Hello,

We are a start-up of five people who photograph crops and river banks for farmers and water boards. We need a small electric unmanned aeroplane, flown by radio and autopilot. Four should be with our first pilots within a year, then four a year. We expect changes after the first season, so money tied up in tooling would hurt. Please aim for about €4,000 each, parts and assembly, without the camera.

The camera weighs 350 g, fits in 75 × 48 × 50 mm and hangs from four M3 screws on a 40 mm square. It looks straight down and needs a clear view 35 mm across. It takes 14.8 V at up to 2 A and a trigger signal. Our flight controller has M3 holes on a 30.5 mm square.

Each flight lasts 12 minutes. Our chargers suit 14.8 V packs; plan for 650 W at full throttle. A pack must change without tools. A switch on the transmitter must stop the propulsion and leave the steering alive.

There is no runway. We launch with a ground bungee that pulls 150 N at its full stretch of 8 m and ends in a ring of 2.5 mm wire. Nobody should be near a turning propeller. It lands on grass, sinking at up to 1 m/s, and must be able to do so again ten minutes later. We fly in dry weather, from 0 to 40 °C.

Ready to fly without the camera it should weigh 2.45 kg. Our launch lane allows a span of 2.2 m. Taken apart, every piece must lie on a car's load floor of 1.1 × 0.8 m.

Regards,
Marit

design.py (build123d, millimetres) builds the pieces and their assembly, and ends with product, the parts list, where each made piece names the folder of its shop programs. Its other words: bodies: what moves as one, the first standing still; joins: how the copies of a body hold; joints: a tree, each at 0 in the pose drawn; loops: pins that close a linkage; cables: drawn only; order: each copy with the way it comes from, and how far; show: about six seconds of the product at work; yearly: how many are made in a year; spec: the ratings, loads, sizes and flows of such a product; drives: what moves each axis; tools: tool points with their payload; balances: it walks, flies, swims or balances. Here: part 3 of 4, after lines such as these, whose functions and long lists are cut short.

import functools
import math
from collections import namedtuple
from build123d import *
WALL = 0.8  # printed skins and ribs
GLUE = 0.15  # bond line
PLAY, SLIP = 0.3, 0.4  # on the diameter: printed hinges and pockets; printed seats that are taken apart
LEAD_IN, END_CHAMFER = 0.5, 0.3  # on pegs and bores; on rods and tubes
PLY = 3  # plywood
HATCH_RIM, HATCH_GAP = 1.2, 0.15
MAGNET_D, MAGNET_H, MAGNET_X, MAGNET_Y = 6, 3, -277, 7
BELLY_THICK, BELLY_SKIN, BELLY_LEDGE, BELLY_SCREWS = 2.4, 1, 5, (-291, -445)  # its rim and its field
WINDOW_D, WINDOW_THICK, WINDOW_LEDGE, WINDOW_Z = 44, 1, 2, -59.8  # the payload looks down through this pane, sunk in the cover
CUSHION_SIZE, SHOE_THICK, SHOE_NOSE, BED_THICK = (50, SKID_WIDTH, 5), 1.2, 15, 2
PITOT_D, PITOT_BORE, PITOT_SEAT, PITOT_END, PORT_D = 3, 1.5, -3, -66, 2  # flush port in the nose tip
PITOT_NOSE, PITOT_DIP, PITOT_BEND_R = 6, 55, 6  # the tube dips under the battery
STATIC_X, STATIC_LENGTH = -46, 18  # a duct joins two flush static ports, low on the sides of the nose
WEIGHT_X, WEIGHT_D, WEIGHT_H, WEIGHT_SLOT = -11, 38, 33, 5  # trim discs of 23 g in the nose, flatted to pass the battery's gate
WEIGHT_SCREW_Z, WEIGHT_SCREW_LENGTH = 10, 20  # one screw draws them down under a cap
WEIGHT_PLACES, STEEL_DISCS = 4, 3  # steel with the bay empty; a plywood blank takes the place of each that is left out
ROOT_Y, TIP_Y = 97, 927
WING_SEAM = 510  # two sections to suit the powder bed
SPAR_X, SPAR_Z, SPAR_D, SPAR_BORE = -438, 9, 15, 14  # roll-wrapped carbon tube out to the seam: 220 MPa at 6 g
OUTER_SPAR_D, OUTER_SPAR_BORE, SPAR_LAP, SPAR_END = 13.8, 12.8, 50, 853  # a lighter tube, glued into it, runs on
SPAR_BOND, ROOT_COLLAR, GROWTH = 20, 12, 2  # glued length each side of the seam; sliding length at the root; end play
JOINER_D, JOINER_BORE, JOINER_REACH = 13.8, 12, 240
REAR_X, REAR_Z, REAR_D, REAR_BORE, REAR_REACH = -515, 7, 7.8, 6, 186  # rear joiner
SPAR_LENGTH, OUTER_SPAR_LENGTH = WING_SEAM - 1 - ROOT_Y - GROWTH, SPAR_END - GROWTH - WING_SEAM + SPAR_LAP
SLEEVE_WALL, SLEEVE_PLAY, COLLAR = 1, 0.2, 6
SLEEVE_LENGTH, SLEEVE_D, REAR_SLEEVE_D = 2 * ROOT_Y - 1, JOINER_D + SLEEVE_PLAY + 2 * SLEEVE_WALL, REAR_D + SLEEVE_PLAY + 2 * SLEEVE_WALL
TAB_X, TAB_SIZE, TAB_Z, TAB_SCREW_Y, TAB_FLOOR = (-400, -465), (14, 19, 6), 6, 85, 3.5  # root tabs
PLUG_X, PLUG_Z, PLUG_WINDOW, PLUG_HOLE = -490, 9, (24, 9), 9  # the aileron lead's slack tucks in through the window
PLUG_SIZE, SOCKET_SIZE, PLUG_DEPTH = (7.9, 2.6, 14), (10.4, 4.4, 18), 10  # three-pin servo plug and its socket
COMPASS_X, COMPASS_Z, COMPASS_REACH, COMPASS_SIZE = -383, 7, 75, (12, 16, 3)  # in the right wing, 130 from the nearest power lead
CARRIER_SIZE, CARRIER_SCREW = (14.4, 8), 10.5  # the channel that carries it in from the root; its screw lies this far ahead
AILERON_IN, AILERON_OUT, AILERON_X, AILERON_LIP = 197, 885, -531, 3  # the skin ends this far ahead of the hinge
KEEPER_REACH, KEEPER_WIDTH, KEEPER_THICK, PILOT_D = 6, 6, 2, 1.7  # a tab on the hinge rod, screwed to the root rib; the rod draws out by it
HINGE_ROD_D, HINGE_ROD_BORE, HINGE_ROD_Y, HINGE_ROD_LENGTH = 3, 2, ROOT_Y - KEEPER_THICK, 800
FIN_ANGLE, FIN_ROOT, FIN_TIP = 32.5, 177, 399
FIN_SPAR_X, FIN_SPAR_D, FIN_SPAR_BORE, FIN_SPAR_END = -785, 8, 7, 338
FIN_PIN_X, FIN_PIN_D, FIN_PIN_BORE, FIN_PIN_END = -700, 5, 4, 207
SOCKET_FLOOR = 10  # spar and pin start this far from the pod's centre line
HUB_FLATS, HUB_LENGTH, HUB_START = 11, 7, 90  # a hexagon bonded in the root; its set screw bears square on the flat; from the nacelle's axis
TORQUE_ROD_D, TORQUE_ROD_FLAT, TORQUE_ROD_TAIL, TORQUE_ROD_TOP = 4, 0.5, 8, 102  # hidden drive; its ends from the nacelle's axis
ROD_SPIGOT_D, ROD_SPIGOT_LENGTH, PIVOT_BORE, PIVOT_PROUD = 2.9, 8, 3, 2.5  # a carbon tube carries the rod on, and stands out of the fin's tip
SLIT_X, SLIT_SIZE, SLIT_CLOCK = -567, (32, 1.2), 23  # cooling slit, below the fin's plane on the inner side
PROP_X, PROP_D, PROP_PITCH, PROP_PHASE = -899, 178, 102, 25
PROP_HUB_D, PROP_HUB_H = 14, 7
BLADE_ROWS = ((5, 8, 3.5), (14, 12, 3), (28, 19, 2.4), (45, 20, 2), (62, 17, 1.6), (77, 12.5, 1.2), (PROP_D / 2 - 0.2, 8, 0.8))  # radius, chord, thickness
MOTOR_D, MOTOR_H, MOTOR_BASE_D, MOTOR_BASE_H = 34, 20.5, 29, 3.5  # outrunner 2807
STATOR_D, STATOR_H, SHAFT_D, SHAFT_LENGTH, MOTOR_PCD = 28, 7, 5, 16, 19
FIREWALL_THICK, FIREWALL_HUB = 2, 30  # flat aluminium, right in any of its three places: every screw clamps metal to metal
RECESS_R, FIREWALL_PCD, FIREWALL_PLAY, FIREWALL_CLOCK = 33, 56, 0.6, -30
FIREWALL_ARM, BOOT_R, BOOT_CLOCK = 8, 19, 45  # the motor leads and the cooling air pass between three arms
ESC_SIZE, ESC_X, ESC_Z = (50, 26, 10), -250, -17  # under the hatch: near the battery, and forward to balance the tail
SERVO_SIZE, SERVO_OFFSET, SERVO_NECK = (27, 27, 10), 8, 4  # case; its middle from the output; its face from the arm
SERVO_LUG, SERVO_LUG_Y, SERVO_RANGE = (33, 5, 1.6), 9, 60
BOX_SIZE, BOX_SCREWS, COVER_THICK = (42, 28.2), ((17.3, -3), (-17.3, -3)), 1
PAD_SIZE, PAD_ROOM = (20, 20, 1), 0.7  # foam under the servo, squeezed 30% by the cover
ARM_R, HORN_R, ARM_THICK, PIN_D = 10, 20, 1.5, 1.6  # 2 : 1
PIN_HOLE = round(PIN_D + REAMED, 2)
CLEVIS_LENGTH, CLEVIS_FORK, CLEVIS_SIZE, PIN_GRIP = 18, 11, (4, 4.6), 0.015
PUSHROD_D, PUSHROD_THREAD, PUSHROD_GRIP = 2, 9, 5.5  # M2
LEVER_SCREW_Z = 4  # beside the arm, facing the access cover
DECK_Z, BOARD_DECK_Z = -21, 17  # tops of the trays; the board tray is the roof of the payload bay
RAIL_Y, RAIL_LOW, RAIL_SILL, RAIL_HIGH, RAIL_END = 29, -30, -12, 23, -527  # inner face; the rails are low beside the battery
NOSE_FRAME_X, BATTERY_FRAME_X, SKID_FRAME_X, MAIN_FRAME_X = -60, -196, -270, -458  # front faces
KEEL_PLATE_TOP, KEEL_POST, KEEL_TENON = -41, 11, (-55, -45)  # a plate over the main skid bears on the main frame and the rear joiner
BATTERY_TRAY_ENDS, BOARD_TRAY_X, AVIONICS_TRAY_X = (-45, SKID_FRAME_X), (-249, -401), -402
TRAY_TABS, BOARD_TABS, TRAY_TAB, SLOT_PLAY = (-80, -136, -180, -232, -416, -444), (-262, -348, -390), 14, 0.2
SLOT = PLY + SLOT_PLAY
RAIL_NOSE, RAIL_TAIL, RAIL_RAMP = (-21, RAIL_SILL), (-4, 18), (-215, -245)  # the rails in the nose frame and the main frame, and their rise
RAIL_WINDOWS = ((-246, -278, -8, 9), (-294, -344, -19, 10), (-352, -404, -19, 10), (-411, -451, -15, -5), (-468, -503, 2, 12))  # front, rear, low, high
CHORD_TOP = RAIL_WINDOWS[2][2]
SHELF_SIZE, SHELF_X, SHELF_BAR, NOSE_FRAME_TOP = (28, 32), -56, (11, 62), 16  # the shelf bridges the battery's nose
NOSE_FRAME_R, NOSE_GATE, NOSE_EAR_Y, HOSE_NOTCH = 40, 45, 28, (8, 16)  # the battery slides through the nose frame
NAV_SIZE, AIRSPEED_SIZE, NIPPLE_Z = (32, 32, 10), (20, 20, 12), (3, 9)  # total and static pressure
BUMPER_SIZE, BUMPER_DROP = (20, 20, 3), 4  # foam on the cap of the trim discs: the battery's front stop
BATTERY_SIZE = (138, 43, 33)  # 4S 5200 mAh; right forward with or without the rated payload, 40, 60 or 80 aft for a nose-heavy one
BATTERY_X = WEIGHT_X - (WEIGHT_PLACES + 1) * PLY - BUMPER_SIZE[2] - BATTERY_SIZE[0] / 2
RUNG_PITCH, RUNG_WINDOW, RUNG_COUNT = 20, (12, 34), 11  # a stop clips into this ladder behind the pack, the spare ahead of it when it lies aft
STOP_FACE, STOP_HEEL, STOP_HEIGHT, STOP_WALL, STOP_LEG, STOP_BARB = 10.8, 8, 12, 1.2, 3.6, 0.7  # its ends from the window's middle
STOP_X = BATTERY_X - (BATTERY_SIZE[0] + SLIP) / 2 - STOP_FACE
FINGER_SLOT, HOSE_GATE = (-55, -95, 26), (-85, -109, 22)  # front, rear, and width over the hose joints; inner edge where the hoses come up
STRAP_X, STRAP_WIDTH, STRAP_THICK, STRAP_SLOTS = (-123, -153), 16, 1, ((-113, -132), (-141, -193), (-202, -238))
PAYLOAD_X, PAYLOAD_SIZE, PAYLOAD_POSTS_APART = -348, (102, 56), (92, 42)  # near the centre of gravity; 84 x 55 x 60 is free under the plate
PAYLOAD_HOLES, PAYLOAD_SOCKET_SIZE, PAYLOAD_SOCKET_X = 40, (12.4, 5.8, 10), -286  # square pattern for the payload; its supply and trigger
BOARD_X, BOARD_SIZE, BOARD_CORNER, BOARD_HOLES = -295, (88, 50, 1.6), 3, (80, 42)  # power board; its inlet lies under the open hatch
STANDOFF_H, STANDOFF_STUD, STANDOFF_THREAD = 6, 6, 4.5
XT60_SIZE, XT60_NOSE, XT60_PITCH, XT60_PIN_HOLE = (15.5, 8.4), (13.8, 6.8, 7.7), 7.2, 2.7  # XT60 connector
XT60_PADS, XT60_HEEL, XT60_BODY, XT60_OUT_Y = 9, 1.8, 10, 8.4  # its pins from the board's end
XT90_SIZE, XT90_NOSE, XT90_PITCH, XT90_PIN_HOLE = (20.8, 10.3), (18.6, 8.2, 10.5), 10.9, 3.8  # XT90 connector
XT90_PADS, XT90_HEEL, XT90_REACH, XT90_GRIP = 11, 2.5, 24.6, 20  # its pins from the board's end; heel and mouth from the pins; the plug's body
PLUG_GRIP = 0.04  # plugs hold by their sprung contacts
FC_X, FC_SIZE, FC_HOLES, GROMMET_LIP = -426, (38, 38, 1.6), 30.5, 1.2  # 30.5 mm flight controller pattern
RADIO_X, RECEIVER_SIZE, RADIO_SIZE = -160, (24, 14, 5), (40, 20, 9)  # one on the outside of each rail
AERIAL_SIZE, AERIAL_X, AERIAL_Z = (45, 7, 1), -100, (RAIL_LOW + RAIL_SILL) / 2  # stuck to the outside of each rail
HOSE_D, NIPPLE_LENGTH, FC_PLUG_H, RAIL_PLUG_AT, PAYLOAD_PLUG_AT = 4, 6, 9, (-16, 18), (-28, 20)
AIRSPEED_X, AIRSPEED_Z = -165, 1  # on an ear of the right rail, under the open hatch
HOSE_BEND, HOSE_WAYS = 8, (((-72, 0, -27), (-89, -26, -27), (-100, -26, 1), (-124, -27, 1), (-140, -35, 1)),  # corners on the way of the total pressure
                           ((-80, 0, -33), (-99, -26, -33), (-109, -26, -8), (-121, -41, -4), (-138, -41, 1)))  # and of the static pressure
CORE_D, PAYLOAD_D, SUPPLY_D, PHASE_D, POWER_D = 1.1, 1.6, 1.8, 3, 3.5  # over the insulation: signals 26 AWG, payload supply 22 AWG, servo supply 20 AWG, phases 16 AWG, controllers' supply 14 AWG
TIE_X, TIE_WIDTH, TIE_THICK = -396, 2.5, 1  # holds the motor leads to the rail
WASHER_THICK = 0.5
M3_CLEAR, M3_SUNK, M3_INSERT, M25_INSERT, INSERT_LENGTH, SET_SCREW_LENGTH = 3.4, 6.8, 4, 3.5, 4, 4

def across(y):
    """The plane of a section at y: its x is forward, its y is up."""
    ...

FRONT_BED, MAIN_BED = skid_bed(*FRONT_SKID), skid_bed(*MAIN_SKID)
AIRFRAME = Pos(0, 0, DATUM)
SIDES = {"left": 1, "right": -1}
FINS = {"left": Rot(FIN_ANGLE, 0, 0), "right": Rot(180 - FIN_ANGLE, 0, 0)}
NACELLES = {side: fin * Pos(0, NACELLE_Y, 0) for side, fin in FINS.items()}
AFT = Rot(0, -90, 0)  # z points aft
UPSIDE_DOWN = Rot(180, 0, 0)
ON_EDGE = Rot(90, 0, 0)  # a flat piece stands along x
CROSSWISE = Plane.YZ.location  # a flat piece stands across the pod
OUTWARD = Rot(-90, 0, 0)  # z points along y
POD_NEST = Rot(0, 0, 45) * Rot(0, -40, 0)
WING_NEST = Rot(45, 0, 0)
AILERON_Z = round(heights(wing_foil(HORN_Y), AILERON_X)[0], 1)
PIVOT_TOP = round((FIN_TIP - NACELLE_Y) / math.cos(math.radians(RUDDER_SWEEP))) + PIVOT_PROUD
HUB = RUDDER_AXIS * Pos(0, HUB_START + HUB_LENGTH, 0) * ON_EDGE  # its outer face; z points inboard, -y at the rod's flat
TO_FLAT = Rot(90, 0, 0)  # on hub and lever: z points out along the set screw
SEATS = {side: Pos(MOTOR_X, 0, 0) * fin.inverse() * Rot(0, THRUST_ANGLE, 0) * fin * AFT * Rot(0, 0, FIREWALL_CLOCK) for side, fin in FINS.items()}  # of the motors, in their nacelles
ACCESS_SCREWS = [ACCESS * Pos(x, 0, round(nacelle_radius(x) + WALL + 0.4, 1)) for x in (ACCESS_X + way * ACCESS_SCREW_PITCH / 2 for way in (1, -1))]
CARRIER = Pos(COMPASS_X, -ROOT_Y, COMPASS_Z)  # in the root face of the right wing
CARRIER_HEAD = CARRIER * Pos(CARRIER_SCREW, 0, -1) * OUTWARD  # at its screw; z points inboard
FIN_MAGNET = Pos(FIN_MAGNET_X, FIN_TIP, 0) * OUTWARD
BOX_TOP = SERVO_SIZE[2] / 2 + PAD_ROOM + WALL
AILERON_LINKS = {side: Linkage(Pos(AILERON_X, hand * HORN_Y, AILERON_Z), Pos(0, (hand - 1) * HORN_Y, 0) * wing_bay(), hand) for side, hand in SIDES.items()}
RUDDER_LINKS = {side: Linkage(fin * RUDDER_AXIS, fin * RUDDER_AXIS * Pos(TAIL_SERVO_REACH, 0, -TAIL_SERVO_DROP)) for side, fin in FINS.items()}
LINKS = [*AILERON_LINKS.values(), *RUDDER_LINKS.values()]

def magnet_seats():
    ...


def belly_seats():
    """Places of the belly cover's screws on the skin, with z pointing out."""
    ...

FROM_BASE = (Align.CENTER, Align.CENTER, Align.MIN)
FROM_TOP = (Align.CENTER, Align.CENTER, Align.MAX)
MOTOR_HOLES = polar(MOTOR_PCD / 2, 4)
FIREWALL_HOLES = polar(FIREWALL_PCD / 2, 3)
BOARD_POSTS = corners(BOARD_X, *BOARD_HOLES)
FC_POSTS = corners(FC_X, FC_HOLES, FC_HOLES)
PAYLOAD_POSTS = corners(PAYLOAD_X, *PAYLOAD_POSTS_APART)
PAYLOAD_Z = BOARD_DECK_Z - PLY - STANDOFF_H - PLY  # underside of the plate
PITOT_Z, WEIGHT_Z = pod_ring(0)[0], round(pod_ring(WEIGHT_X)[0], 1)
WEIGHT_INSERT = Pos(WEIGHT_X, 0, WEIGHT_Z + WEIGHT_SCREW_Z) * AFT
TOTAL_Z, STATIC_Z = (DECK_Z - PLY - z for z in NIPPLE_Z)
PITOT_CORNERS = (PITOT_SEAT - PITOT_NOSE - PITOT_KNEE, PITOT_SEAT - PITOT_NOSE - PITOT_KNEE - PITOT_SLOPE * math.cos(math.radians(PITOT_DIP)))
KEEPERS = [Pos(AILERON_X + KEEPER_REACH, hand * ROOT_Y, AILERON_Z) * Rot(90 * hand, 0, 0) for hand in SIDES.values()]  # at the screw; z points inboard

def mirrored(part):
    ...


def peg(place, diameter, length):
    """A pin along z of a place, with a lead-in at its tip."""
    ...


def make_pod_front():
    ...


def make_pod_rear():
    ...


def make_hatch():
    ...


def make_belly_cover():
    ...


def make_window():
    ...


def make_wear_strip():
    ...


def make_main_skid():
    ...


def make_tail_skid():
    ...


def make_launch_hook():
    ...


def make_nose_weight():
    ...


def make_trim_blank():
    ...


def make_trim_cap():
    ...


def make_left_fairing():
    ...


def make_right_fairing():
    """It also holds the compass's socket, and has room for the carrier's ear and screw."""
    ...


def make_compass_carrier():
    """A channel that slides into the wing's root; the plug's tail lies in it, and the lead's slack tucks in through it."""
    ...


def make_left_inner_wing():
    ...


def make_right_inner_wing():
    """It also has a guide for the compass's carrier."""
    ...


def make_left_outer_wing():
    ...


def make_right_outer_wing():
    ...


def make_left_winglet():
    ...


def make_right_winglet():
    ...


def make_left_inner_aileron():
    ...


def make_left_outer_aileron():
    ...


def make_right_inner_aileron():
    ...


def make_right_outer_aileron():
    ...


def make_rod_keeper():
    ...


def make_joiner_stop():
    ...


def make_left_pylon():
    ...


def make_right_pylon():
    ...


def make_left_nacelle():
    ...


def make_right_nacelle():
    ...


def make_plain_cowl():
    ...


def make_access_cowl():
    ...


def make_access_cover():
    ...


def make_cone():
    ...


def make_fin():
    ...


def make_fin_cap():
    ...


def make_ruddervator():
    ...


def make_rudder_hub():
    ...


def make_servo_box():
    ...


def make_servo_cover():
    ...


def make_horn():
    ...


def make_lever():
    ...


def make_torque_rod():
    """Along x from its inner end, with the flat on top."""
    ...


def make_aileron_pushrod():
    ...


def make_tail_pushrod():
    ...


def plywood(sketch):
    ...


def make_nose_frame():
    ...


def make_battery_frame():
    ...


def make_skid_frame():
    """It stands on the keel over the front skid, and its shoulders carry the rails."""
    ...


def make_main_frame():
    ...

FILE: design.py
def make_keel_plate():
    """As x and z; its foot lies on the main skid's bed."""
    front, (low, high), post = MAIN_FRAME_X - PLY, KEEL_TENON, KEEL_POST / 2
    toe, heel = ((MAIN_BED * Pos(way * CUSHION_SIZE[0] / 2, 0, BED_THICK + GLUE)).position for way in (1, -1))
    with BuildSketch() as plate:
        Polygon((front, KEEL_PLATE_TOP), (REAR_X + post + 10, KEEL_PLATE_TOP + 2), (REAR_X + post, KEEL_PLATE_TOP + 12), (REAR_X + post, REAR_Z), (REAR_X - post, REAR_Z), (REAR_X - post, heel.Z),
                (toe.X, toe.Z), (front, toe.Z), (front, low), (MAIN_FRAME_X, low), (MAIN_FRAME_X, high), (front, high), align=None)
        with Locations((REAR_X, REAR_Z)):
            Circle(REAR_SLEEVE_D / 2 + 4)
            Circle(REAR_SLEEVE_D / 2 + GLUE, mode=Mode.SUBTRACT)
    return plywood(plate.sketch)

def make_side_rail():
    nose, shoulder = NOSE_FRAME_X - PLY, SPAR_X + SLEEVE_D
    with BuildSketch() as rail:
        Polygon((NOSE_FRAME_X, RAIL_NOSE[0]), (NOSE_FRAME_X, RAIL_SILL), (RAIL_RAMP[0], RAIL_SILL), (RAIL_RAMP[1], BOARD_DECK_Z), (shoulder + 12, BOARD_DECK_Z), (shoulder, RAIL_HIGH),
                (MAIN_FRAME_X, RAIL_HIGH), (MAIN_FRAME_X, RAIL_TAIL[1]), (RAIL_END, RAIL_TAIL[1]), (RAIL_END, RAIL_TAIL[0]), (MAIN_FRAME_X, RAIL_TAIL[0]), (MAIN_FRAME_X, RAIL_LOW),
                (nose - 10, RAIL_LOW), (nose, RAIL_LOW + 3), (nose, RAIL_NOSE[0]), align=None)
        with Locations((AIRSPEED_X, AIRSPEED_Z + AIRSPEED_SIZE[1] / 2 - 4)):
            RectangleRounded(AIRSPEED_SIZE[0], AIRSPEED_SIZE[1] + 4, 3, align=(Align.CENTER, Align.MAX))  # ear for the airspeed sensor
        with Locations(*[(x, DECK_Z - PLY / 2) for x in TRAY_TABS]):
            Rectangle(TRAY_TAB + SLOT_PLAY, SLOT, mode=Mode.SUBTRACT)
        with Locations(*[(x, BOARD_DECK_Z) for x in BOARD_TABS]):
            Rectangle(TRAY_TAB + SLOT_PLAY, 2 * PLY, mode=Mode.SUBTRACT)
        for front, rear, low, high in RAIL_WINDOWS:
            with Locations(((front + rear) / 2, (low + high) / 2)):
                RectangleRounded(front - rear, high - low, 4, mode=Mode.SUBTRACT)
        with Locations((SPAR_X, SPAR_Z)):
            Circle(SLEEVE_D / 2 + GLUE, mode=Mode.SUBTRACT)
        with Locations((REAR_X, REAR_Z)):
            Circle(REAR_SLEEVE_D / 2 + GLUE, mode=Mode.SUBTRACT)
    return plywood(rail.sketch)


def tray_outline(front, rear, tabs):
    with BuildSketch() as tray:
        with Locations(((front + rear) / 2, 0)):
            Rectangle(front - rear, 2 * RAIL_Y)
        with Locations(*[(x, 0) for x in tabs if rear < x < front]):
            Rectangle(TRAY_TAB, 2 * (RAIL_Y + PLY))
    return tray.sketch


def make_battery_tray():
    front, rear = BATTERY_TRAY_ENDS
    with BuildSketch() as tray:
        add(tray_outline(NOSE_FRAME_X - PLY, rear, TRAY_TABS))
        with Locations((front, 0)):
            Rectangle(front - NOSE_FRAME_X + PLY, NOSE_GATE - SLOT_PLAY, align=(Align.MAX, Align.CENTER))  # it lies in the nose frame
        with Locations((STOP_X + RUNG_PITCH, 0)), GridLocations(RUNG_PITCH, 1, RUNG_COUNT, 1):
            Rectangle(*RUNG_WINDOW, mode=Mode.SUBTRACT)
        with Locations((FINGER_SLOT[0], 0)):
            Rectangle(FINGER_SLOT[0] - FINGER_SLOT[1], FINGER_SLOT[2], align=(Align.MAX, Align.CENTER), mode=Mode.SUBTRACT)
        with Locations((HOSE_GATE[0], -HOSE_GATE[2])):
            Rectangle(HOSE_GATE[0] - HOSE_GATE[1], RAIL_Y, align=(Align.MAX, Align.MAX), mode=Mode.SUBTRACT)
        for start, end in STRAP_SLOTS:
            with Locations(((start + end) / 2, 0)), GridLocations(1, BATTERY_SIZE[1] + PLY - 0.4, 1, 2):
                Rectangle(start - end, PLY - 0.4, mode=Mode.SUBTRACT)
    return plywood(tray.sketch)


def make_board_tray():
    front, rear = BOARD_TRAY_X
    with BuildSketch() as tray:
        add(tray_outline(front, rear, BOARD_TABS))
        with Locations(*BOARD_POSTS, *PAYLOAD_POSTS):
            Circle(M3_CLEAR / 2, mode=Mode.SUBTRACT)
        with Locations(((front + rear) / 2, 0)), GridLocations((front - rear - 7) / 2, 1, 2, 1):
            RectangleRounded((front - rear - 21) / 2, 32, 6, mode=Mode.SUBTRACT)
    return plywood(tray.sketch)


def make_avionics_tray():
    with BuildSketch() as tray:
        add(tray_outline(AVIONICS_TRAY_X, MAIN_FRAME_X, TRAY_TABS))
        with Locations(*FC_POSTS):
            Circle(M3_CLEAR / 2, mode=Mode.SUBTRACT)
        with Locations((FC_X - 4, 0)):
            SlotOverall(42, 22, mode=Mode.SUBTRACT)
    return plywood(tray.sketch)


def make_navigation_shelf():
    with BuildSketch() as shelf:
        with Locations((SHELF_X, 0)):
            RectangleRounded(*SHELF_SIZE, 4)
        with Locations((NOSE_FRAME_X - PLY / 2, 0)):
            Rectangle(*SHELF_BAR)
            with GridLocations(1, NOSE_EAR_Y + SHELF_BAR[1] / 2 + 1, 1, 2):
                Rectangle(SLOT, SHELF_BAR[1] / 2 - NOSE_EAR_Y + 1, mode=Mode.SUBTRACT)  # for the nose frame's ears
    return plywood(shelf.sketch)


def make_payload_plate():
    with BuildSketch() as plate:
        with Locations((PAYLOAD_X, 0)):
            RectangleRounded(*PAYLOAD_SIZE, 4)
            with GridLocations(PAYLOAD_HOLES, PAYLOAD_HOLES, 2, 2):
                Circle(M3_CLEAR / 2, mode=Mode.SUBTRACT)
            with GridLocations(PAYLOAD_POSTS_APART[0] / 2, 1, 2, 1):
                RectangleRounded(PAYLOAD_POSTS_APART[0] / 2 - 8, 28, 6, mode=Mode.SUBTRACT)
        with Locations(*PAYLOAD_POSTS):
            Circle(M3_CLEAR / 2, mode=Mode.SUBTRACT)
    return plywood(plate.sketch)


# ---------------------------------------------------------------- other made pieces
def make_firewall():
    """The motor stands on z = 0."""
    with BuildPart() as firewall:
        with BuildSketch() as plate:
            Circle(FIREWALL_HUB / 2)
            with PolarLocations(0, 3):
                Rectangle(RECESS_R, FIREWALL_ARM, align=(Align.MIN, Align.CENTER))
            Circle(RECESS_R - FIREWALL_PLAY / 2, mode=Mode.INTERSECT)
            fillet([corner for corner in plate.vertices() if abs(Vector(corner).length - FIREWALL_HUB / 2) < 0.01], 3)
            Circle(4, mode=Mode.SUBTRACT)  # clears the shaft's clip
            with Locations(*MOTOR_HOLES, *FIREWALL_HOLES):
                Circle(M3_CLEAR / 2, mode=Mode.SUBTRACT)
        extrude(amount=-FIREWALL_THICK)
    return firewall.part


def make_battery_stop():
    """It stands on z = 0 with its foot in a window of the tray, and faces +x. Two springy legs clip under the tray."""
    foot, side = (size / 2 - PLAY / 2 for size in RUNG_WINDOW)
    catch = -PLY - 0.1
    with BuildPart() as stop:
        with BuildSketch(Plane.XZ):
            Polygon((STOP_FACE, 0), (STOP_FACE, STOP_HEIGHT), (-foot, STOP_HEIGHT), (-foot, 2), (-STOP_HEEL, 2), (-STOP_HEEL, 0), (-foot, 0), (-foot, -PLY), (foot, -PLY), (foot, 0), align=None)
        extrude(amount=side, both=True)
        Box(2 * (foot - STOP_WALL), 2 * (side - STOP_WALL), 3 * STOP_HEIGHT, mode=Mode.SUBTRACT)
        with Locations((foot, 0, STOP_WALL)):
            Box(STOP_FACE - foot - 1.6, 2 * (side - STOP_WALL), STOP_HEIGHT, align=(Align.MIN, Align.CENTER, Align.MIN), mode=Mode.SUBTRACT)
        with Locations((0, 0, STOP_HEIGHT - 2)), GridLocations(STOP_LEG + 0.6, 1, 2, 1):
            Box(0.6, 3 * side, 2 * STOP_HEIGHT, align=FROM_TOP, mode=Mode.SUBTRACT)
        with BuildSketch(Plane.YZ):
            Polygon((side - STOP_WALL, 0), (side, 0), (side, catch), (side + STOP_BARB, catch - 0.3), (side + STOP_BARB, catch - 0.6), (side - 0.3, catch - 2.2), (side - STOP_WALL, catch - 2.2), align=None)
            mirror(about=Plane.YZ)
        extrude(amount=STOP_LEG / 2, both=True)
    return stop.part


def tube(diameter, inside, length):
    """Along z from 0, with a lead-in at both ends."""
    with BuildPart() as stock:
        Cylinder(diameter / 2, length, align=FROM_BASE)
        chamfer(stock.edges().filter_by(GeomType.CIRCLE), END_CHAMFER)
        Hole(inside / 2)
    return stock.part


def sleeve(diameter):
    with BuildPart() as stock:
        with BuildSketch():
            Circle(diameter / 2)
            Circle(diameter / 2 - SLEEVE_WALL, mode=Mode.SUBTRACT)
        extrude(amount=SLEEVE_LENGTH / 2, both=True)
    return stock.part


def make_main_sleeve():
    return sleeve(SLEEVE_D)


def make_rear_sleeve():
    return sleeve(REAR_SLEEVE_D)


def make_pitot_tube():
    with BuildPart() as pitot:
        with BuildLine(Plane.XZ):
            FilletPolyline((PITOT_SEAT, PITOT_Z), (PITOT_CORNERS[0], PITOT_Z), (PITOT_CORNERS[1], TOTAL_Z), (PITOT_END, TOTAL_Z), radius=PITOT_BEND_R)
        with BuildSketch(Plane.YZ.offset(PITOT_SEAT)), Locations((0, PITOT_Z)):
            Circle(PITOT_D / 2)
            Circle(PITOT_BORE / 2, mode=Mode.SUBTRACT)
        sweep()
        ends = pitot.faces().filter_by(Plane.YZ)
        chamfer([edge for end in ends for edge in end.outer_wire().edges()], END_CHAMFER)
    return pitot.part


def make_static_tube():
    return tube(PITOT_D, PITOT_BORE, STATIC_LENGTH)


def make_power_board():
    length, width, thick = BOARD_SIZE
    with BuildPart() as board:
        with BuildSketch():
            RectangleRounded(length, width, BOARD_CORNER)
            with GridLocations(*BOARD_HOLES, 2, 2):
                Circle(1.6, mode=Mode.SUBTRACT)
            with Locations((length / 2 - XT90_PADS, 0)), GridLocations(1, XT90_PITCH, 1, 2):
                Circle(XT90_PIN_HOLE / 2, mode=Mode.SUBTRACT)
            with Locations(*[(XT60_PADS - length / 2, hand * XT60_OUT_Y) for hand in SIDES.values()]), GridLocations(1, XT60_PITCH, 1, 2):
                Circle(XT60_PIN_HOLE / 2, mode=Mode.SUBTRACT)
        extrude(amount=thick)
    return board.part


# ---------------------------------------------------------------- bought units
def make_wing_spar():
    return tube(SPAR_D, SPAR_BORE, SPAR_LENGTH)


def make_outer_spar():
    return tube(OUTER_SPAR_D, OUTER_SPAR_BORE, OUTER_SPAR_LENGTH)


def make_main_joiner():
    return tube(JOINER_D, JOINER_BORE, 2 * JOINER_REACH)


def make_rear_joiner():
    return tube(REAR_D, REAR_BORE, 2 * REAR_REACH)


def make_hinge_rod():
    return tube(HINGE_ROD_D, HINGE_ROD_BORE, HINGE_ROD_LENGTH)


def make_fin_spar():
    return tube(FIN_SPAR_D, FIN_SPAR_BORE, FIN_SPAR_END - SOCKET_FLOOR - 1)


def make_fin_pin():
    return tube(FIN_PIN_D, FIN_PIN_BORE, FIN_PIN_END - SOCKET_FLOOR - 1)


def hose_path(n):
    """From a tube's end under the tray, up beside the battery, to the sensor's nipple."""
    start = (PITOT_END + NIPPLE_LENGTH, 0, (TOTAL_Z, STATIC_Z)[n])
    end = (AIRSPEED_X + AIRSPEED_SIZE[0] / 2 + LEAD_IN, -RAIL_Y - PLY - NIPPLE_Z[n], AIRSPEED_Z)
    with BuildLine() as path:
        FilletPolyline(start, *HOSE_WAYS[n], end, radius=HOSE_BEND)
    return path.wire()


def hose(n):
    with BuildPart() as run:
        with BuildSketch(Plane.YZ.offset(PITOT_END + NIPPLE_LENGTH)), Locations((0, (TOTAL_Z, STATIC_Z)[n])):
            Circle(HOSE_D / 2)
            Circle((PITOT_D - 0.5) / 2, mode=Mode.SUBTRACT)
        sweep(path=hose_path(n))
    return run.part


def make_pitot_hose():
    return hose(0)


def make_static_hose():
    return hose(1)


def make_rudder_pivot():
    return tube(TORQUE_ROD_D, PIVOT_BORE, PIVOT_TOP - TORQUE_ROD_TOP)


def make_skid_pad():
    with BuildPart() as pad:
        Box(*CUSHION_SIZE, align=FROM_TOP)
    return pad.part


def make_servo_pad():
    with BuildPart() as pad:
        Box(*PAD_SIZE, align=FROM_TOP)
    return pad.part


def make_battery_bumper():
    with BuildPart() as bumper:
        Box(*BUMPER_SIZE, align=FROM_BASE)
    return bumper.part


def make_cable_tie():
    """Round a rail's lower chord and the motor leads outside it."""
    width, height = PLY + PHASE_D, CHORD_TOP - RAIL_LOW
    with BuildPart() as tie:
        with BuildSketch(Plane.YZ):
            RectangleRounded(width + 2 * TIE_THICK, height + 2 * TIE_THICK, TIE_THICK)
            Rectangle(width, height, mode=Mode.SUBTRACT)
        extrude(amount=TIE_WIDTH / 2, both=True)
        with Locations((0, width / 2, -height / 2)):
            Box(4.7, 5, 3.6, align=FROM_TOP)  # ratchet head
    return tie.part


def make_motor_base():
    with BuildPart() as base:
        with BuildSketch():
            Circle(MOTOR_BASE_D / 2)
            with PolarLocations(MOTOR_BASE_D / 2, 3, 135, 270):
                Circle(5, mode=Mode.SUBTRACT)  # open between the arms
            with PolarLocations(BOOT_R - 2.5, 1, BOOT_CLOCK):
                RectangleRounded(10, 11, 1.5)  # boot of the three leads
        extrude(amount=MOTOR_BASE_H)
        Cylinder(5.6, MOTOR_H - 3, align=FROM_BASE)  # bearing tube
        with Locations(*MOTOR_HOLES):
            Cylinder(1.5, 2 * MOTOR_BASE_H, mode=Mode.SUBTRACT)
        Cylinder(SHAFT_D / 2 + 0.05, 3 * MOTOR_H, mode=Mode.SUBTRACT)
    return base.part


def make_motor_stator():
    with BuildPart() as stator:
        with Locations((0, 0, (MOTOR_BASE_H + MOTOR_H - 2.5) / 2)):
            Cylinder(STATOR_D / 2, STATOR_H)
            Cylinder(STATOR_D / 2 - 1, STATOR_H + 5)  # the coils stand out at both ends
            Cylinder(5.6, MOTOR_H, mode=Mode.SUBTRACT)
            with PolarLocations(STATOR_D / 2 - 2, 12):
                Box(8, 1.2, MOTOR_H, mode=Mode.SUBTRACT)
    return stator.part


def make_motor_bell():
    with BuildPart() as bell:
        with BuildSketch(Plane.XY.offset(MOTOR_BASE_H + 0.5)):
            Circle(MOTOR_D / 2)
            Circle(STATOR_D / 2 + 0.25, mode=Mode.SUBTRACT)  # steel ring with its magnets
        extrude(amount=MOTOR_H - MOTOR_BASE_H - 3)
        with BuildSketch(Plane.XY.offset(MOTOR_H - 2.5)):
            Circle(MOTOR_D / 2)
            with PolarLocations(10.5, 6):
                RectangleRounded(6, 6, 1.2, mode=Mode.SUBTRACT)  # air windows
        extrude(amount=1.5)
        with Locations((0, 0, MOTOR_H)):
            Cylinder(6.5, 2, align=FROM_TOP)  # knurled seat of the propeller
        with Locations((0, 0, 0.5)):
            Cylinder(SHAFT_D / 2, MOTOR_H + SHAFT_LENGTH - 0.5, align=FROM_BASE)
        chamfer(bell.edges().group_by(Axis.Z)[-1], LEAD_IN)
    return bell.part


@functools.cache
def make_right_propeller():
    """Three blades about z, which points aft; it turns anticlockwise seen from behind."""
    sections = []
    for radius, chord, thick in BLADE_ROWS:
        pitch = min(math.atan(PROP_PITCH / (2 * math.pi * radius)), math.radians(30))
        plane = Plane((radius, 0, 0), x_dir=(0, math.cos(pitch), -math.sin(pitch)), z_dir=(1, 0, 0))
        with BuildSketch(plane) as section:
            Ellipse(chord / 2, thick / 2)
        sections.append(section.sketch)
    with BuildPart() as blade:
        loft(sections)
    with BuildPart() as propeller:
        Cylinder(PROP_HUB_D / 2, PROP_HUB_H)
        with Locations(*[Rot(0, 0, turn) for turn in (0, 120, 240)]):
            add(blade.part)
        Hole(SHAFT_D / 2 + 0.025)
    return propeller.part


def make_left_propeller():
    return mirrored(make_right_propeller())


def make_servo_case():
    length, depth, thick = SERVO_SIZE
    with BuildPart() as case:
        with Locations((-SERVO_OFFSET, -SERVO_NECK - depth / 2, 0)):
            Box(length, depth, thick)
        fillet(case.edges().filter_by(Axis.Y), 0.8)
        with Locations((-SERVO_OFFSET, 2 - SERVO_NECK - SERVO_LUG_Y, 0)):
            Box(*SERVO_LUG)
        with Locations(Pos(0, -SERVO_NECK, 0) * OUTWARD):
            Cylinder(2.05, 6, align=FROM_TOP, mode=Mode.SUBTRACT)  # bearing of the output
    return case.part


def make_servo_output():
    """Splined shaft, arm and its screw; the arm points down."""
    with BuildPart() as output:
        with BuildSketch(across(0)):
            Polygon((2.4, 0), (-2.4, 0), (-1.9, -ARM_R), (1.9, -ARM_R), align=None)
            with Locations((0, -ARM_R)):
                Circle(1.9)
                Circle(PIN_HOLE / 2, mode=Mode.SUBTRACT)
        extrude(amount=ARM_THICK / 2, both=True)
        with Locations(Pos(0, ARM_THICK / 2, 0) * OUTWARD):
            Cylinder(2.6, SERVO_NECK + ARM_THICK / 2 - PLAY, align=FROM_TOP)
            Cylinder(2, SERVO_NECK + 6, align=FROM_TOP)
            Cylinder(1.8, 1.2, align=FROM_BASE)
    return output.part


def make_clevis():
    """The pin lies on y; the rod leaves along x."""
    height, width = CLEVIS_SIZE
    with BuildPart() as clevis:
        with BuildSketch(across(0)), Locations(((CLEVIS_FORK + 1) / 2, 0)):
            SlotCenterToCenter(CLEVIS_FORK + 1, height)
        extrude(amount=width / 2, both=True)
        with BuildSketch(Plane.YZ.offset(CLEVIS_FORK)):
            Circle(height / 2 - 0.2)
        extrude(amount=CLEVIS_LENGTH - CLEVIS_FORK)
        Box(2 * CLEVIS_FORK, ARM_THICK + 0.2, 2 * height, mode=Mode.SUBTRACT)
        with Locations(OUTWARD):
            Cylinder((PIN_D - PIN_GRIP) / 2, 2 * width, mode=Mode.SUBTRACT)
        with BuildSketch(Plane.YZ.offset(CLEVIS_FORK - 1)):
            Circle(PUSHROD_D / 2)
        extrude(amount=CLEVIS_LENGTH, mode=Mode.SUBTRACT)
    return clevis.part


def make_clevis_pin():
    with BuildPart() as pin:
        with Locations(OUTWARD):
            Cylinder(PIN_D / 2, 5)
        chamfer(pin.edges().filter_by(GeomType.CIRCLE), 0.2)
    return pin.part


def module(size, radius):
    """A cased unit that stands on z = 0."""
    with BuildPart() as unit:
        Box(*size, align=FROM_BASE)
        fillet(unit.edges().filter_by(Axis.Z), radius)
    return unit.part


def make_motor_controller():
    length, width, height = ESC_SIZE
    with BuildPart() as controller:
        add(module(ESC_SIZE, 2))
        with Locations((0, 0, height)), GridLocations(1, 4, 1, 5):
            Box(length - 16, 2, 4, mode=Mode.SUBTRACT)  # fins of the heat sink
    return controller.part


def make_battery():
    with BuildPart() as battery:
        Box(*BATTERY_SIZE, align=FROM_BASE)
        fillet(battery.edges().filter_by(Axis.X), 3)
        with Locations((-BATTERY_SIZE[0] / 2, -12, BATTERY_SIZE[2] - 8)):
            Box(16, 14, 4)  # balance plug
    return battery.part


def make_battery_strap():
    width, height = BATTERY_SIZE[1], BATTERY_SIZE[2] + PLY
    with BuildPart() as strap:
        with BuildSketch(Plane.YZ), Locations((0, height / 2 - PLY)):
            RectangleRounded(width + 2 * STRAP_THICK, height + 2 * STRAP_THICK, 1.5 * STRAP_THICK)
            with Locations((0, height / 2 + 1.5 * STRAP_THICK)):
                Rectangle(width - 8, STRAP_THICK)  # its hooked end
            Rectangle(width, height, mode=Mode.SUBTRACT)
        extrude(amount=STRAP_WIDTH / 2, both=True)
    return strap.part


def make_flight_controller():
    length, width, thick = FC_SIZE
    with BuildPart() as controller:
        with BuildSketch():
            RectangleRounded(length, width, 3)
            with GridLocations(FC_HOLES, FC_HOLES, 2, 2):
                Circle(2.2, mode=Mode.SUBTRACT)
        extrude(amount=thick)
        with Locations((2, 0, thick)):
            Box(10, 10, 1.4, align=FROM_BASE)  # processor
        with Locations((-length / 2 + 4.5, 0, thick)):
            Box(7.6, 20.3, FC_PLUG_H, align=FROM_BASE)  # servo and throttle plugs, 2.54 pitch
        with Locations((length / 2 - 2.5, 0, thick)):
            Box(4.5, 22, 4.2, align=FROM_BASE)  # sockets for sensors and radios
        with Locations(*[(2, hand * (width / 2 - 2.5), thick) for hand in (1, -1)]):
            Box(12, 4.5, 4.2, align=FROM_BASE)  # sockets for the two 5 V rails
        Box(14, 15, 1.8, align=FROM_TOP)  # memory card
    return controller.part


def make_navigation_unit():
    length, width, height = NAV_SIZE
    with BuildPart() as unit:
        add(module((length, width, height - 4), 3))
        Box(25, 25, height, align=FROM_BASE)  # patch aerial
    return unit.part


def make_airspeed_sensor():
    with BuildPart() as sensor:
        add(module(AIRSPEED_SIZE, 2))
        add([peg(Pos(AIRSPEED_SIZE[0] / 2, 0, z) * AFT * UPSIDE_DOWN, PITOT_D, NIPPLE_LENGTH) for z in NIPPLE_Z])
    return sensor.part


def make_compass():
    return module(COMPASS_SIZE, 1)


def make_receiver():
    return module(RECEIVER_SIZE, 1.5)


def make_telemetry_radio():
    return module(RADIO_SIZE, 2)


def make_receiver_aerial():
    return module(AERIAL_SIZE, 1)


def make_telemetry_aerial():
    return module(AERIAL_SIZE, 1)


def keyed(width, height):
    """Section of a connector, with two corners cut off on the side of its minus contact."""
    with BuildSketch() as section:
        Rectangle(width, height)
        chamfer(section.vertices().group_by(Axis.X)[-1], height / 4)
    return section.sketch


def connector(size, length, nose, socket, grip=0.0):
    """One half of a connector: its mating face lies at z = 0 and looks along z. The nose is tight by grip."""
    with BuildPart() as half:
        with BuildSketch():
            Rectangle(*size)
        extrude(amount=-length)
        extrude(keyed(nose[0] + grip, nose[1] + grip), amount=-nose[2] if socket else nose[2] - 0.2, mode=Mode.SUBTRACT if socket else Mode.ADD)
    return half.part


def make_battery_inlet():
    return connector(XT90_SIZE, XT90_HEEL + XT90_REACH, XT90_NOSE, True)


def make_battery_plug():
    return connector(XT90_SIZE, XT90_GRIP, XT90_NOSE, False, PLUG_GRIP)


def make_motor_outlet():
    return connector(XT60_SIZE, XT60_BODY, XT60_NOSE, False, PLUG_GRIP)


def make_motor_plug():
    return connector(XT60_SIZE, XT60_BODY + XT60_NOSE[2], XT60_NOSE, True)


def make_root_socket():
    return connector(SOCKET_SIZE[:2], SOCKET_SIZE[2], (*PLUG_SIZE[:2], PLUG_DEPTH), True)


def make_compass_socket():
    return make_root_socket()


def make_compass_plug():
    return make_root_plug()


def make_payload_socket():
    width, thick, length = PAYLOAD_SOCKET_SIZE
    return connector((width, thick), length, (width - 1.6, thick - 1.6, length - 3), True)


def make_root_plug():
    """Its tip lies at z = 0."""
    with BuildPart() as plug:
        extrude(keyed(PLUG_SIZE[0] + PLUG_GRIP, PLUG_SIZE[1] + PLUG_GRIP), amount=PLUG_SIZE[2])
    return plug.part


# ---------------------------------------------------------------- standard parts
def screw(diameter, length, head, height):
    """A button or pan head with its recess."""
    with BuildPart() as part:
        Cylinder(head / 2, height, align=FROM_BASE)
        fillet(part.edges().group_by(Axis.Z)[-1], 0.7 * height)
        Cylinder(diameter / 2, length, align=FROM_TOP)
        chamfer(part.edges().group_by(Axis.Z)[0], 0.12 * diameter)
        with BuildSketch(Plane.XY.offset(height)):
            RegularPolygon(diameter / 3, 6, major_radius=False)
        extrude(amount=-0.6 * height, mode=Mode.SUBTRACT)
    return part.part


def make_screw():
    return screw(3, 8, 5.7, 1.65)


def make_motor_screw():
    return screw(3, 6, 5.7, 1.65)


def make_cover_screw():
    return screw(2.2, 6.5, 4.2, 1.8)


def make_keeper_screw():
    return make_cover_screw()


def make_access_screw():
    return make_cover_screw()


def sunk_screw(diameter, length):
    """ISO 10642."""
    radius = diameter / 2
    with BuildPart() as part:
        with BuildSketch(Plane.XZ):
            Polygon((0, 0), (2.24 * radius, 0), (radius, -1.24 * radius), (radius, 0.2 * radius - length), (0.8 * radius, -length), (0, -length), align=None)
        revolve()
        with BuildSketch():
            RegularPolygon(0.3 * diameter, 6, major_radius=False)
        extrude(amount=-0.44 * diameter, mode=Mode.SUBTRACT)
    return part.part


def make_belly_screw():
    return sunk_screw(2.5, 6)


def make_trim_screw():
    return sunk_screw(3, WEIGHT_SCREW_LENGTH)


def make_set_screw():
    with BuildPart() as part:
        Cylinder(1.5, SET_SCREW_LENGTH, align=FROM_TOP)
        chamfer(part.edges().group_by(Axis.Z)[0], 0.35)
        with BuildSketch():
            RegularPolygon(0.75, 6, major_radius=False)
        extrude(amount=-1.5, mode=Mode.SUBTRACT)
    return part.part


def ring(outside, inside, height, align=FROM_BASE):
    with BuildPart() as part:
        Cylinder(outside / 2, height, align=align)
        Hole(inside / 2)
    return part.part


def make_insert():
    return ring(M3_INSERT, 3, INSERT_LENGTH, FROM_TOP)


def make_belly_insert():
    return ring(M25_INSERT, 2.5, INSERT_LENGTH, FROM_TOP)


def make_standoff():
    with BuildPart() as standoff:
        with BuildSketch():
            RegularPolygon(2.75, 6, major_radius=False)
        extrude(amount=STANDOFF_H)
        Cylinder(1.5, STANDOFF_STUD, align=FROM_TOP)
        chamfer(standoff.edges().group_by(Axis.Z)[0], END_CHAMFER)
        with Locations((0, 0, STANDOFF_H)):
            Cylinder(1.5, STANDOFF_THREAD, align=FROM_TOP, mode=Mode.SUBTRACT)
    return standoff.part


def make_washer():
    return ring(7, 3.2, WASHER_THICK)


def make_wave_washer():
    return ring(7, 3.2, WASHER_THICK)


def make_propeller_washer():
    return ring(10, 5.3, 1)


def make_grommet():
    with BuildPart() as grommet:
        add(ring(6.4, 3, FC_SIZE[2] + 2 * GROMMET_LIP))
        with Locations((0, 0, GROMMET_LIP)):
            add(ring(8, 4.4, FC_SIZE[2]), mode=Mode.SUBTRACT)
    return grommet.part


def nut(thread, flats, height, whole=0):
    """whole: the height over a nylon insert."""
    with BuildPart() as part:
        with BuildSketch():
            RegularPolygon(flats / 2, 6, major_radius=False)
        extrude(amount=height)
        if whole:
            Cylinder(0.47 * flats, whole, align=FROM_BASE)
            chamfer(part.edges().group_by(Axis.Z)[-1], 0.07 * flats)
        Hole(thread / 2)
    return part.part


def make_nut():
    return nut(3, 5.5, 2.4)


def make_propeller_nut():
    return nut(5, 8, 4.7, 6.2)


def make_pushrod_nut():
    return nut(PUSHROD_D, 4, 1.6)


def make_magnet():
    with BuildPart() as magnet:
        Cylinder(MAGNET_D / 2, MAGNET_H, align=FROM_BASE)
        chamfer(magnet.edges().filter_by(GeomType.CIRCLE), 0.15)
    return magnet.part


# ---------------------------------------------------------------- where the units sit
UNDER_DECK = Pos(0, 0, DECK_Z - PLY)
UNDER_BOARD_DECK = Pos(0, 0, BOARD_DECK_Z - PLY)
BOARD_Z = BOARD_DECK_Z + STANDOFF_H
BOARD_TOP = BOARD_Z + BOARD_SIZE[2]
FC_Z = DECK_Z - PLY - STANDOFF_H - GROMMET_LIP
FACING_AFT = Plane((0, 0, 0), x_dir=(0, 1, 0), z_dir=(-1, 0, 0)).location
INLET = Pos(BOARD_X + BOARD_SIZE[0] / 2 - XT90_PADS + XT90_REACH, 0, BOARD_TOP + XT90_SIZE[1] / 2) * FACING_AFT * UPSIDE_DOWN
OUTLETS = [Pos(BOARD_X - BOARD_SIZE[0] / 2 + XT60_PADS + XT60_HEEL - XT60_BODY, hand * XT60_OUT_Y, BOARD_TOP + XT60_SIZE[1] / 2) * FACING_AFT for hand in SIDES.values()]
ROOT_FACES = [Pos(PLUG_X, hand * ROOT_Y, PLUG_Z) * Rot(-90 * hand, 0, 0) for hand in SIDES.values()]
TAB_SCREWS = [Pos(x, hand * TAB_SCREW_Y, TAB_Z) * UPSIDE_DOWN for hand in SIDES.values() for x in TAB_X]
MOTORS = [NACELLES[side] * seat for side, seat in SEATS.items()]  # and their firewalls
PROPS = [motor * Pos(0, 0, MOTOR_H + PROP_HUB_H / 2) * Rot(0, 0, turn - FIREWALL_CLOCK - PROP_PHASE) for motor, turn in zip(MOTORS, (90 + FIN_ANGLE, 270 - FIN_ANGLE))]
LEVERS = [link.hinge * ON_EDGE for link in RUDDER_LINKS.values()]
AERIALS = [Pos(AERIAL_X, hand * (RAIL_Y + PLY), AERIAL_Z) * Rot(-90 * hand, 0, 0) for hand in SIDES.values()]
RADIOS = [Pos(RADIO_X, hand * (RAIL_Y + PLY), AERIAL_Z) * Rot(-90 * hand, 0, 0) for hand in SIDES.values()]
CONTROLLERS = [Pos(ESC_X, hand * (RAIL_Y + PLY), ESC_Z) * Rot(-90 * hand, 0, 0) for hand in SIDES.values()]
PAYLOAD_SOCKET = Pos(PAYLOAD_SOCKET_X, RAIL_Y - PAYLOAD_SOCKET_SIZE[1] / 2, RAIL_LOW + 2) * UPSIDE_DOWN
WEIGHTS = [Pos(WEIGHT_X - (k + 1) * PLY, 0, WEIGHT_Z) * CROSSWISE for k in range(WEIGHT_PLACES + 1)]  # steel discs, blanks, cap
HUBS = [fin * HUB for fin in FINS.values()]
COMPASS_FACE = CARRIER * ON_EDGE
TIES = [Pos(TIE_X, hand * (RAIL_Y + (PLY + PHASE_D) / 2), (RAIL_LOW + CHORD_TOP) / 2) * Rot(0, 0, 90 - 90 * hand) for hand in SIDES.values()]


def lifted(places, height):
    return [place * Pos(0, 0, height) for place in places]


# Fasteners by their task, each at a place whose z points out of the work.
# An M3 x 8 screw has a wave washer, and on plywood a flat one under it; that leaves 4 in the thread.
# The M3 x 6 screws of motors and firewalls have a flat washer, and end 1.2 short of the coils.
WASHERS = {
    "firewall": [motor * hole for motor in MOTORS for hole in FIREWALL_HOLES],
    "motor": [motor * Pos(0, 0, -FIREWALL_THICK) * hole * UPSIDE_DOWN for motor in MOTORS for hole in MOTOR_HOLES],
    "board": [UNDER_BOARD_DECK * post * UPSIDE_DOWN for post in BOARD_POSTS],
    "plate": [Pos(0, 0, PAYLOAD_Z) * post * UPSIDE_DOWN for post in PAYLOAD_POSTS],
}
MOTOR_SCREWS = {task: lifted(WASHERS[task], WASHER_THICK) for task in ("firewall", "motor")}
WAVE_WASHERS = {**{task: lifted(WASHERS[task], WASHER_THICK) for task in ("board", "plate")}, "tab": lifted(TAB_SCREWS, TAB_FLOOR)}

SCREWS = {
    **{task: lifted(places, WASHER_THICK) for task, places in WAVE_WASHERS.items()},
    "controller": [Pos(0, 0, FC_Z - FC_SIZE[2] - GROMMET_LIP) * post * UPSIDE_DOWN for post in FC_POSTS],  # on its grommets
}
INSERTS = {"tab": TAB_SCREWS, "firewall": lifted(WASHERS["firewall"], -FIREWALL_THICK), "trim": [WEIGHT_INSERT]}
SET_SCREWS = {
    task: lifted([place * Pos(0, 0, z) * TO_FLAT for place in places], TORQUE_ROD_D / 2 - TORQUE_ROD_FLAT + SET_SCREW_LENGTH)
    for task, places, z in (("lever", LEVERS, LEVER_SCREW_Z), ("hub", HUBS, HUB_LENGTH / 2))
}
STANDOFFS = {
    "board": [Pos(0, 0, BOARD_Z) * post * UPSIDE_DOWN for post in BOARD_POSTS],
    "controller": [UNDER_DECK * post * UPSIDE_DOWN for post in FC_POSTS],
    "plate": [UNDER_BOARD_DECK * post * UPSIDE_DOWN for post in PAYLOAD_POSTS],
}
NUTS = {"board": lifted(BOARD_POSTS, BOARD_TOP), "controller": lifted(FC_POSTS, DECK_Z), "plate": lifted(PAYLOAD_POSTS, BOARD_DECK_Z)}
MAGNETS = {
    "pod": lifted(magnet_seats(), -HATCH_GAP - MAGNET_H),
    "hatch": magnet_seats(),
    "fin": lifted([fin * FIN_MAGNET for fin in FINS.values()], -MAGNET_H),
    "cap": [fin * FIN_MAGNET for fin in FINS.values()],
}


def spanwise(x, y, z, hand):
    """The place of a tube that starts at y and runs out along that wing."""
    return Pos(x, hand * y, z) * Rot(-90 * hand, 0, 0)


if __name__ == "__main__":
    A = AIRFRAME
    pod_place, wing_place = A * POD_NEST.inverse(), A * WING_NEST.inverse()
    fins, nacelles, hands = [A * fin for fin in FINS.values()], [A * nacelle for nacelle in NACELLES.values()], list(SIDES.values())
    motors, props = [A * motor for motor in MOTORS], [A * prop for prop in PROPS]

    def copies(make, places):
        piece = make()
        return [place * piece for place in places]

    def every(fasteners):
        return [A * place for places in fasteners.values() for place in places]

    assembly = Compound(children=[
        pod_place * make_pod_front(),  # Pod front-1
        pod_place * make_pod_rear(),  # Pod rear-1
        A * make_hatch(),  # Hatch-1
        A * make_belly_cover(),  # Belly cover-1
        A * Pos(PAYLOAD_X, 0, WINDOW_Z) * make_window(),  # Window-1
        *copies(make_skid_pad, [A * FRONT_BED, A * MAIN_BED]),  # Skid pad
        A * FRONT_BED * make_wear_strip(),  # Wear strip-1
        A * MAIN_BED * make_main_skid(),  # Main skid-1
        A * make_tail_skid(),  # Tail skid-1
        A * ON_EDGE * make_launch_hook(),  # Launch hook-1
        A * make_left_fairing(),  # Left fairing-1
        A * make_right_fairing(),  # Right fairing-1
        *copies(make_magnet, every(MAGNETS)),  # Magnet
        *copies(make_belly_insert, [A * seat * Pos(0, 0, -BELLY_THICK) for seat in belly_seats()]),  # Belly insert
        *copies(make_belly_screw, [A * seat * Pos(0, 0, -0.05) for seat in belly_seats()]),  # Belly screw
        A * make_pitot_tube(),  # Pitot tube-1
        A * Pos(PITOT_END + STATIC_LENGTH, 0, STATIC_Z) * AFT * make_static_tube(),  # Static tube-1
        A * make_pitot_hose(),  # Pitot hose-1
        A * make_static_hose(),  # Static hose-1
        *copies(make_nose_weight, [A * place for place in WEIGHTS[:STEEL_DISCS]]),  # Nose weight
        *copies(make_trim_blank, [A * place for place in WEIGHTS[STEEL_DISCS:-1]]),  # Trim blank
        A * WEIGHTS[-1] * make_trim_cap(),  # Trim cap-1
        A * WEIGHTS[-1] * Pos(0, WEIGHT_SCREW_Z, 0.04) * UPSIDE_DOWN * make_trim_screw(),  # Trim screw-1
        A * WEIGHTS[-1] * Pos(0, -BUMPER_DROP) * UPSIDE_DOWN * make_battery_bumper(),  # Battery bumper-1
        A * Pos(NOSE_FRAME_X - PLY, 0, 0) * CROSSWISE * make_nose_frame(),  # Nose frame-1
        A * Pos(BATTERY_FRAME_X - PLY, 0, 0) * CROSSWISE * make_battery_frame(),  # Battery frame-1
        A * Pos(SKID_FRAME_X - PLY, 0, 0) * CROSSWISE * make_skid_frame(),  # Skid frame-1
        A * Pos(MAIN_FRAME_X - PLY, 0, 0) * CROSSWISE * make_main_frame(),  # Main frame-1
        A * Pos(0, PLY / 2, 0) * ON_EDGE * make_keel_plate(),  # Keel plate-1
        *copies(make_side_rail, [A * Pos(0, y, 0) * ON_EDGE for y in (RAIL_Y + PLY, -RAIL_Y)]),  # Side rail
        A * UNDER_DECK * make_battery_tray(),  # Battery tray-1
        A * UNDER_DECK * make_avionics_tray(),  # Avionics tray-1
        A * UNDER_BOARD_DECK * make_board_tray(),  # Board tray-1
        A * Pos(0, 0, NOSE_FRAME_TOP - PLY) * make_navigation_shelf(),  # Navigation shelf-1
        A * Pos(0, 0, PAYLOAD_Z) * make_payload_plate(),  # Payload plate-1
        A * PAYLOAD_SOCKET * make_payload_socket(),  # Payload socket-1
        A * Pos(SPAR_X, 0, SPAR_Z) * OUTWARD * make_main_sleeve(),  # Main sleeve-1
        A * Pos(REAR_X, 0, REAR_Z) * OUTWARD * make_rear_sleeve(),  # Rear sleeve-1
        A * spanwise(SPAR_X, -JOINER_REACH, SPAR_Z, 1) * make_main_joiner(),  # Main joiner-1
        A * spanwise(REAR_X, -REAR_REACH, REAR_Z, 1) * make_rear_joiner(),  # Rear joiner-1
        A * Pos(BATTERY_X, 0, DECK_Z) * make_battery(),  # Battery-1
        *copies(make_battery_strap, [A * Pos(x, 0, DECK_Z) for x in STRAP_X]),  # Battery strap
        *copies(make_battery_stop, [A * Pos(x, 0, DECK_Z) for x in (STOP_X, STOP_X - 2 * RUNG_PITCH)]),  # Battery stop
        A * Pos(BOARD_X, 0, BOARD_Z) * make_power_board(),  # Power board-1
        A * INLET * make_battery_inlet(),  # Battery inlet-1
        A * INLET * UPSIDE_DOWN * make_battery_plug(),  # Battery plug-1
        *copies(make_motor_outlet, [A * outlet for outlet in OUTLETS]),  # Motor outlet
        *copies(make_motor_plug, [A * outlet * UPSIDE_DOWN for outlet in OUTLETS]),  # Motor plug
        A * Pos(FC_X, 0, FC_Z) * UPSIDE_DOWN * make_flight_controller(),  # Flight controller-1
        *copies(make_grommet, [A * Pos(0, 0, FC_Z + GROMMET_LIP) * post * UPSIDE_DOWN for post in FC_POSTS]),  # Grommet
        *copies(make_standoff, every(STANDOFFS)),  # Standoff
        *copies(make_nut, every(NUTS)),  # Nut
        *copies(make_motor_controller, [A * place for place in CONTROLLERS]),  # Motor controller
        *copies(make_cable_tie, [A * place for place in TIES]),  # Cable tie
        A * RADIOS[0] * make_receiver(),  # Receiver-1
        A * RADIOS[1] * make_telemetry_radio(),  # Telemetry radio-1
        A * AERIALS[0] * make_receiver_aerial(),  # Receiver aerial-1
        A * AERIALS[1] * make_telemetry_aerial(),  # Telemetry aerial-1
        A * Pos(SHELF_X, 0, NOSE_FRAME_TOP) * make_navigation_unit(),  # Navigation unit-1
        A * Pos(AIRSPEED_X, -RAIL_Y - PLY, AIRSPEED_Z) * ON_EDGE * make_airspeed_sensor(),  # Airspeed sensor-1
        A * make_compass_carrier(),  # Compass carrier-1
        A * CARRIER * Pos(0, -COMPASS_REACH, 1 - CARRIER_SIZE[1] / 2) * make_compass(),  # Compass-1
        A * COMPASS_FACE * make_compass_socket(),  # Compass socket-1
        A * COMPASS_FACE * Pos(0, 0, 0.2 - PLUG_DEPTH) * make_compass_plug(),  # Compass plug-1
        wing_place * make_left_inner_wing(),  # Left inner wing-1
        wing_place * make_left_outer_wing(),  # Left outer wing-1
        wing_place * make_right_inner_wing(),  # Right inner wing-1
        wing_place * make_right_outer_wing(),  # Right outer wing-1
        A * make_left_winglet(),  # Left winglet-1
        A * make_right_winglet(),  # Right winglet-1
        A * make_left_inner_aileron(),  # Left inner aileron-1
        A * make_left_outer_aileron(),  # Left outer aileron-1
        A * make_right_inner_aileron(),  # Right inner aileron-1
        A * make_right_outer_aileron(),  # Right outer aileron-1
        *copies(make_wing_spar, [A * spanwise(SPAR_X, ROOT_Y + GROWTH, SPAR_Z, hand) for hand in hands]),  # Wing spar
        *copies(make_outer_spar, [A * spanwise(SPAR_X, WING_SEAM - SPAR_LAP, SPAR_Z, hand) for hand in hands]),  # Outer spar
        *copies(make_joiner_stop, [A * spanwise(SPAR_X, JOINER_REACH + 0.5, SPAR_Z, hand) for hand in hands]),  # Joiner stop
        *copies(make_hinge_rod, [A * spanwise(AILERON_X, HINGE_ROD_Y, AILERON_Z, hand) for hand in hands]),  # Hinge rod
        *copies(make_rod_keeper, [A * place for place in KEEPERS]),  # Rod keeper
        *copies(make_keeper_screw, [A * place for place in lifted([*KEEPERS, CARRIER_HEAD], KEEPER_THICK)]),  # Keeper screw
        *copies(make_horn, [A * link.hinge * ON_EDGE for link in AILERON_LINKS.values()]),  # Horn
        *copies(make_root_socket, [A * face for face in ROOT_FACES]),  # Root socket
        *copies(make_root_plug, [A * face * Pos(0, 0, 0.2 - PLUG_DEPTH) for face in ROOT_FACES]),  # Root plug
        *copies(make_insert, every(INSERTS)),  # Insert
        *copies(make_washer, every(WASHERS)),  # Washer
        *copies(make_wave_washer, every(WAVE_WASHERS)),  # Wave washer
        *copies(make_screw, every(SCREWS)),  # Screw
        *copies(make_motor_screw, every(MOTOR_SCREWS)),  # Motor screw
        fins[0] * make_left_pylon(),  # Left pylon-1
        fins[1] * make_right_pylon(),  # Right pylon-1
        nacelles[0] * make_left_nacelle(),  # Left nacelle-1
        nacelles[1] * make_right_nacelle(),  # Right nacelle-1
        *copies(make_plain_cowl, nacelles),  # Plain cowl
        *copies(make_access_cowl, nacelles),  # Access cowl
        *copies(make_access_cover, nacelles),  # Access cover
        *copies(make_access_screw, [nacelle * place for nacelle in nacelles for place in ACCESS_SCREWS]),  # Access screw
        *copies(make_cone, [nacelle * Rot(hand * SLIT_CLOCK, 0, 0) for nacelle, hand in zip(nacelles, hands)]),  # Cone
        *copies(make_fin, fins),  # Fin
        *copies(make_fin_cap, fins),  # Fin cap
        *copies(make_ruddervator, fins),  # Ruddervator
        *copies(make_fin_spar, [fin * spanwise(FIN_SPAR_X, SOCKET_FLOOR, 0, 1) for fin in fins]),  # Fin spar
        *copies(make_fin_pin, [fin * spanwise(FIN_PIN_X, SOCKET_FLOOR, 0, 1) for fin in fins]),  # Fin pin
        *copies(make_torque_rod, [A * link.hinge * Plane((0, -TORQUE_ROD_TAIL, 0), x_dir=(0, 1, 0), z_dir=(0, 0, -1)).location for link in RUDDER_LINKS.values()]),  # Torque rod
        *copies(make_rudder_pivot, [A * link.hinge * spanwise(0, TORQUE_ROD_TOP, 0, 1) for link in RUDDER_LINKS.values()]),  # Rudder pivot
        *copies(make_rudder_hub, [A * hub for hub in HUBS]),  # Rudder hub
        *copies(make_lever, [A * lever for lever in LEVERS]),  # Lever
        *copies(make_set_screw, every(SET_SCREWS)),  # Set screw
        *copies(make_firewall, motors),  # Firewall
        *copies(make_motor_base, motors),  # Motor base
        *copies(make_motor_stator, motors),  # Motor stator
        *copies(make_motor_bell, motors),  # Motor bell
        props[0] * make_left_propeller(),  # Left propeller-1
        props[1] * make_right_propeller(),  # Right propeller-1
        *copies(make_propeller_washer, [prop * Pos(0, 0, PROP_HUB_H / 2) for prop in props]),  # Propeller washer
        *copies(make_propeller_nut, [prop * Pos(0, 0, PROP_HUB_H / 2 + 1) for prop in props]),  # Propeller nut
        *copies(make_servo_box, [A * link.box for link in AILERON_LINKS.values()]),  # Servo box
        *copies(make_servo_pad, [A * link.box * Pos(0, 0, BOX_TOP - WALL) for link in LINKS]),  # Servo pad
        *copies(make_servo_case, [A * link.case for link in LINKS]),  # Servo case
        *copies(make_servo_output, [A * link.arm for link in LINKS]),  # Servo output
        *copies(make_servo_cover, [A * link.cover for link in LINKS]),  # Servo cover
        *copies(make_cover_screw, [A * link.cover * Pos(*hole) * UPSIDE_DOWN for link in LINKS for hole in BOX_SCREWS]),  # Cover screw
        *copies(make_aileron_pushrod, [A * link.rod * Pos(link.length / 2, 0, 0) for link in AILERON_LINKS.values()]),  # Aileron pushrod
        *copies(make_tail_pushrod, [A * link.rod * Pos(link.length / 2, 0, 0) for link in RUDDER_LINKS.values()]),  # Tail pushrod
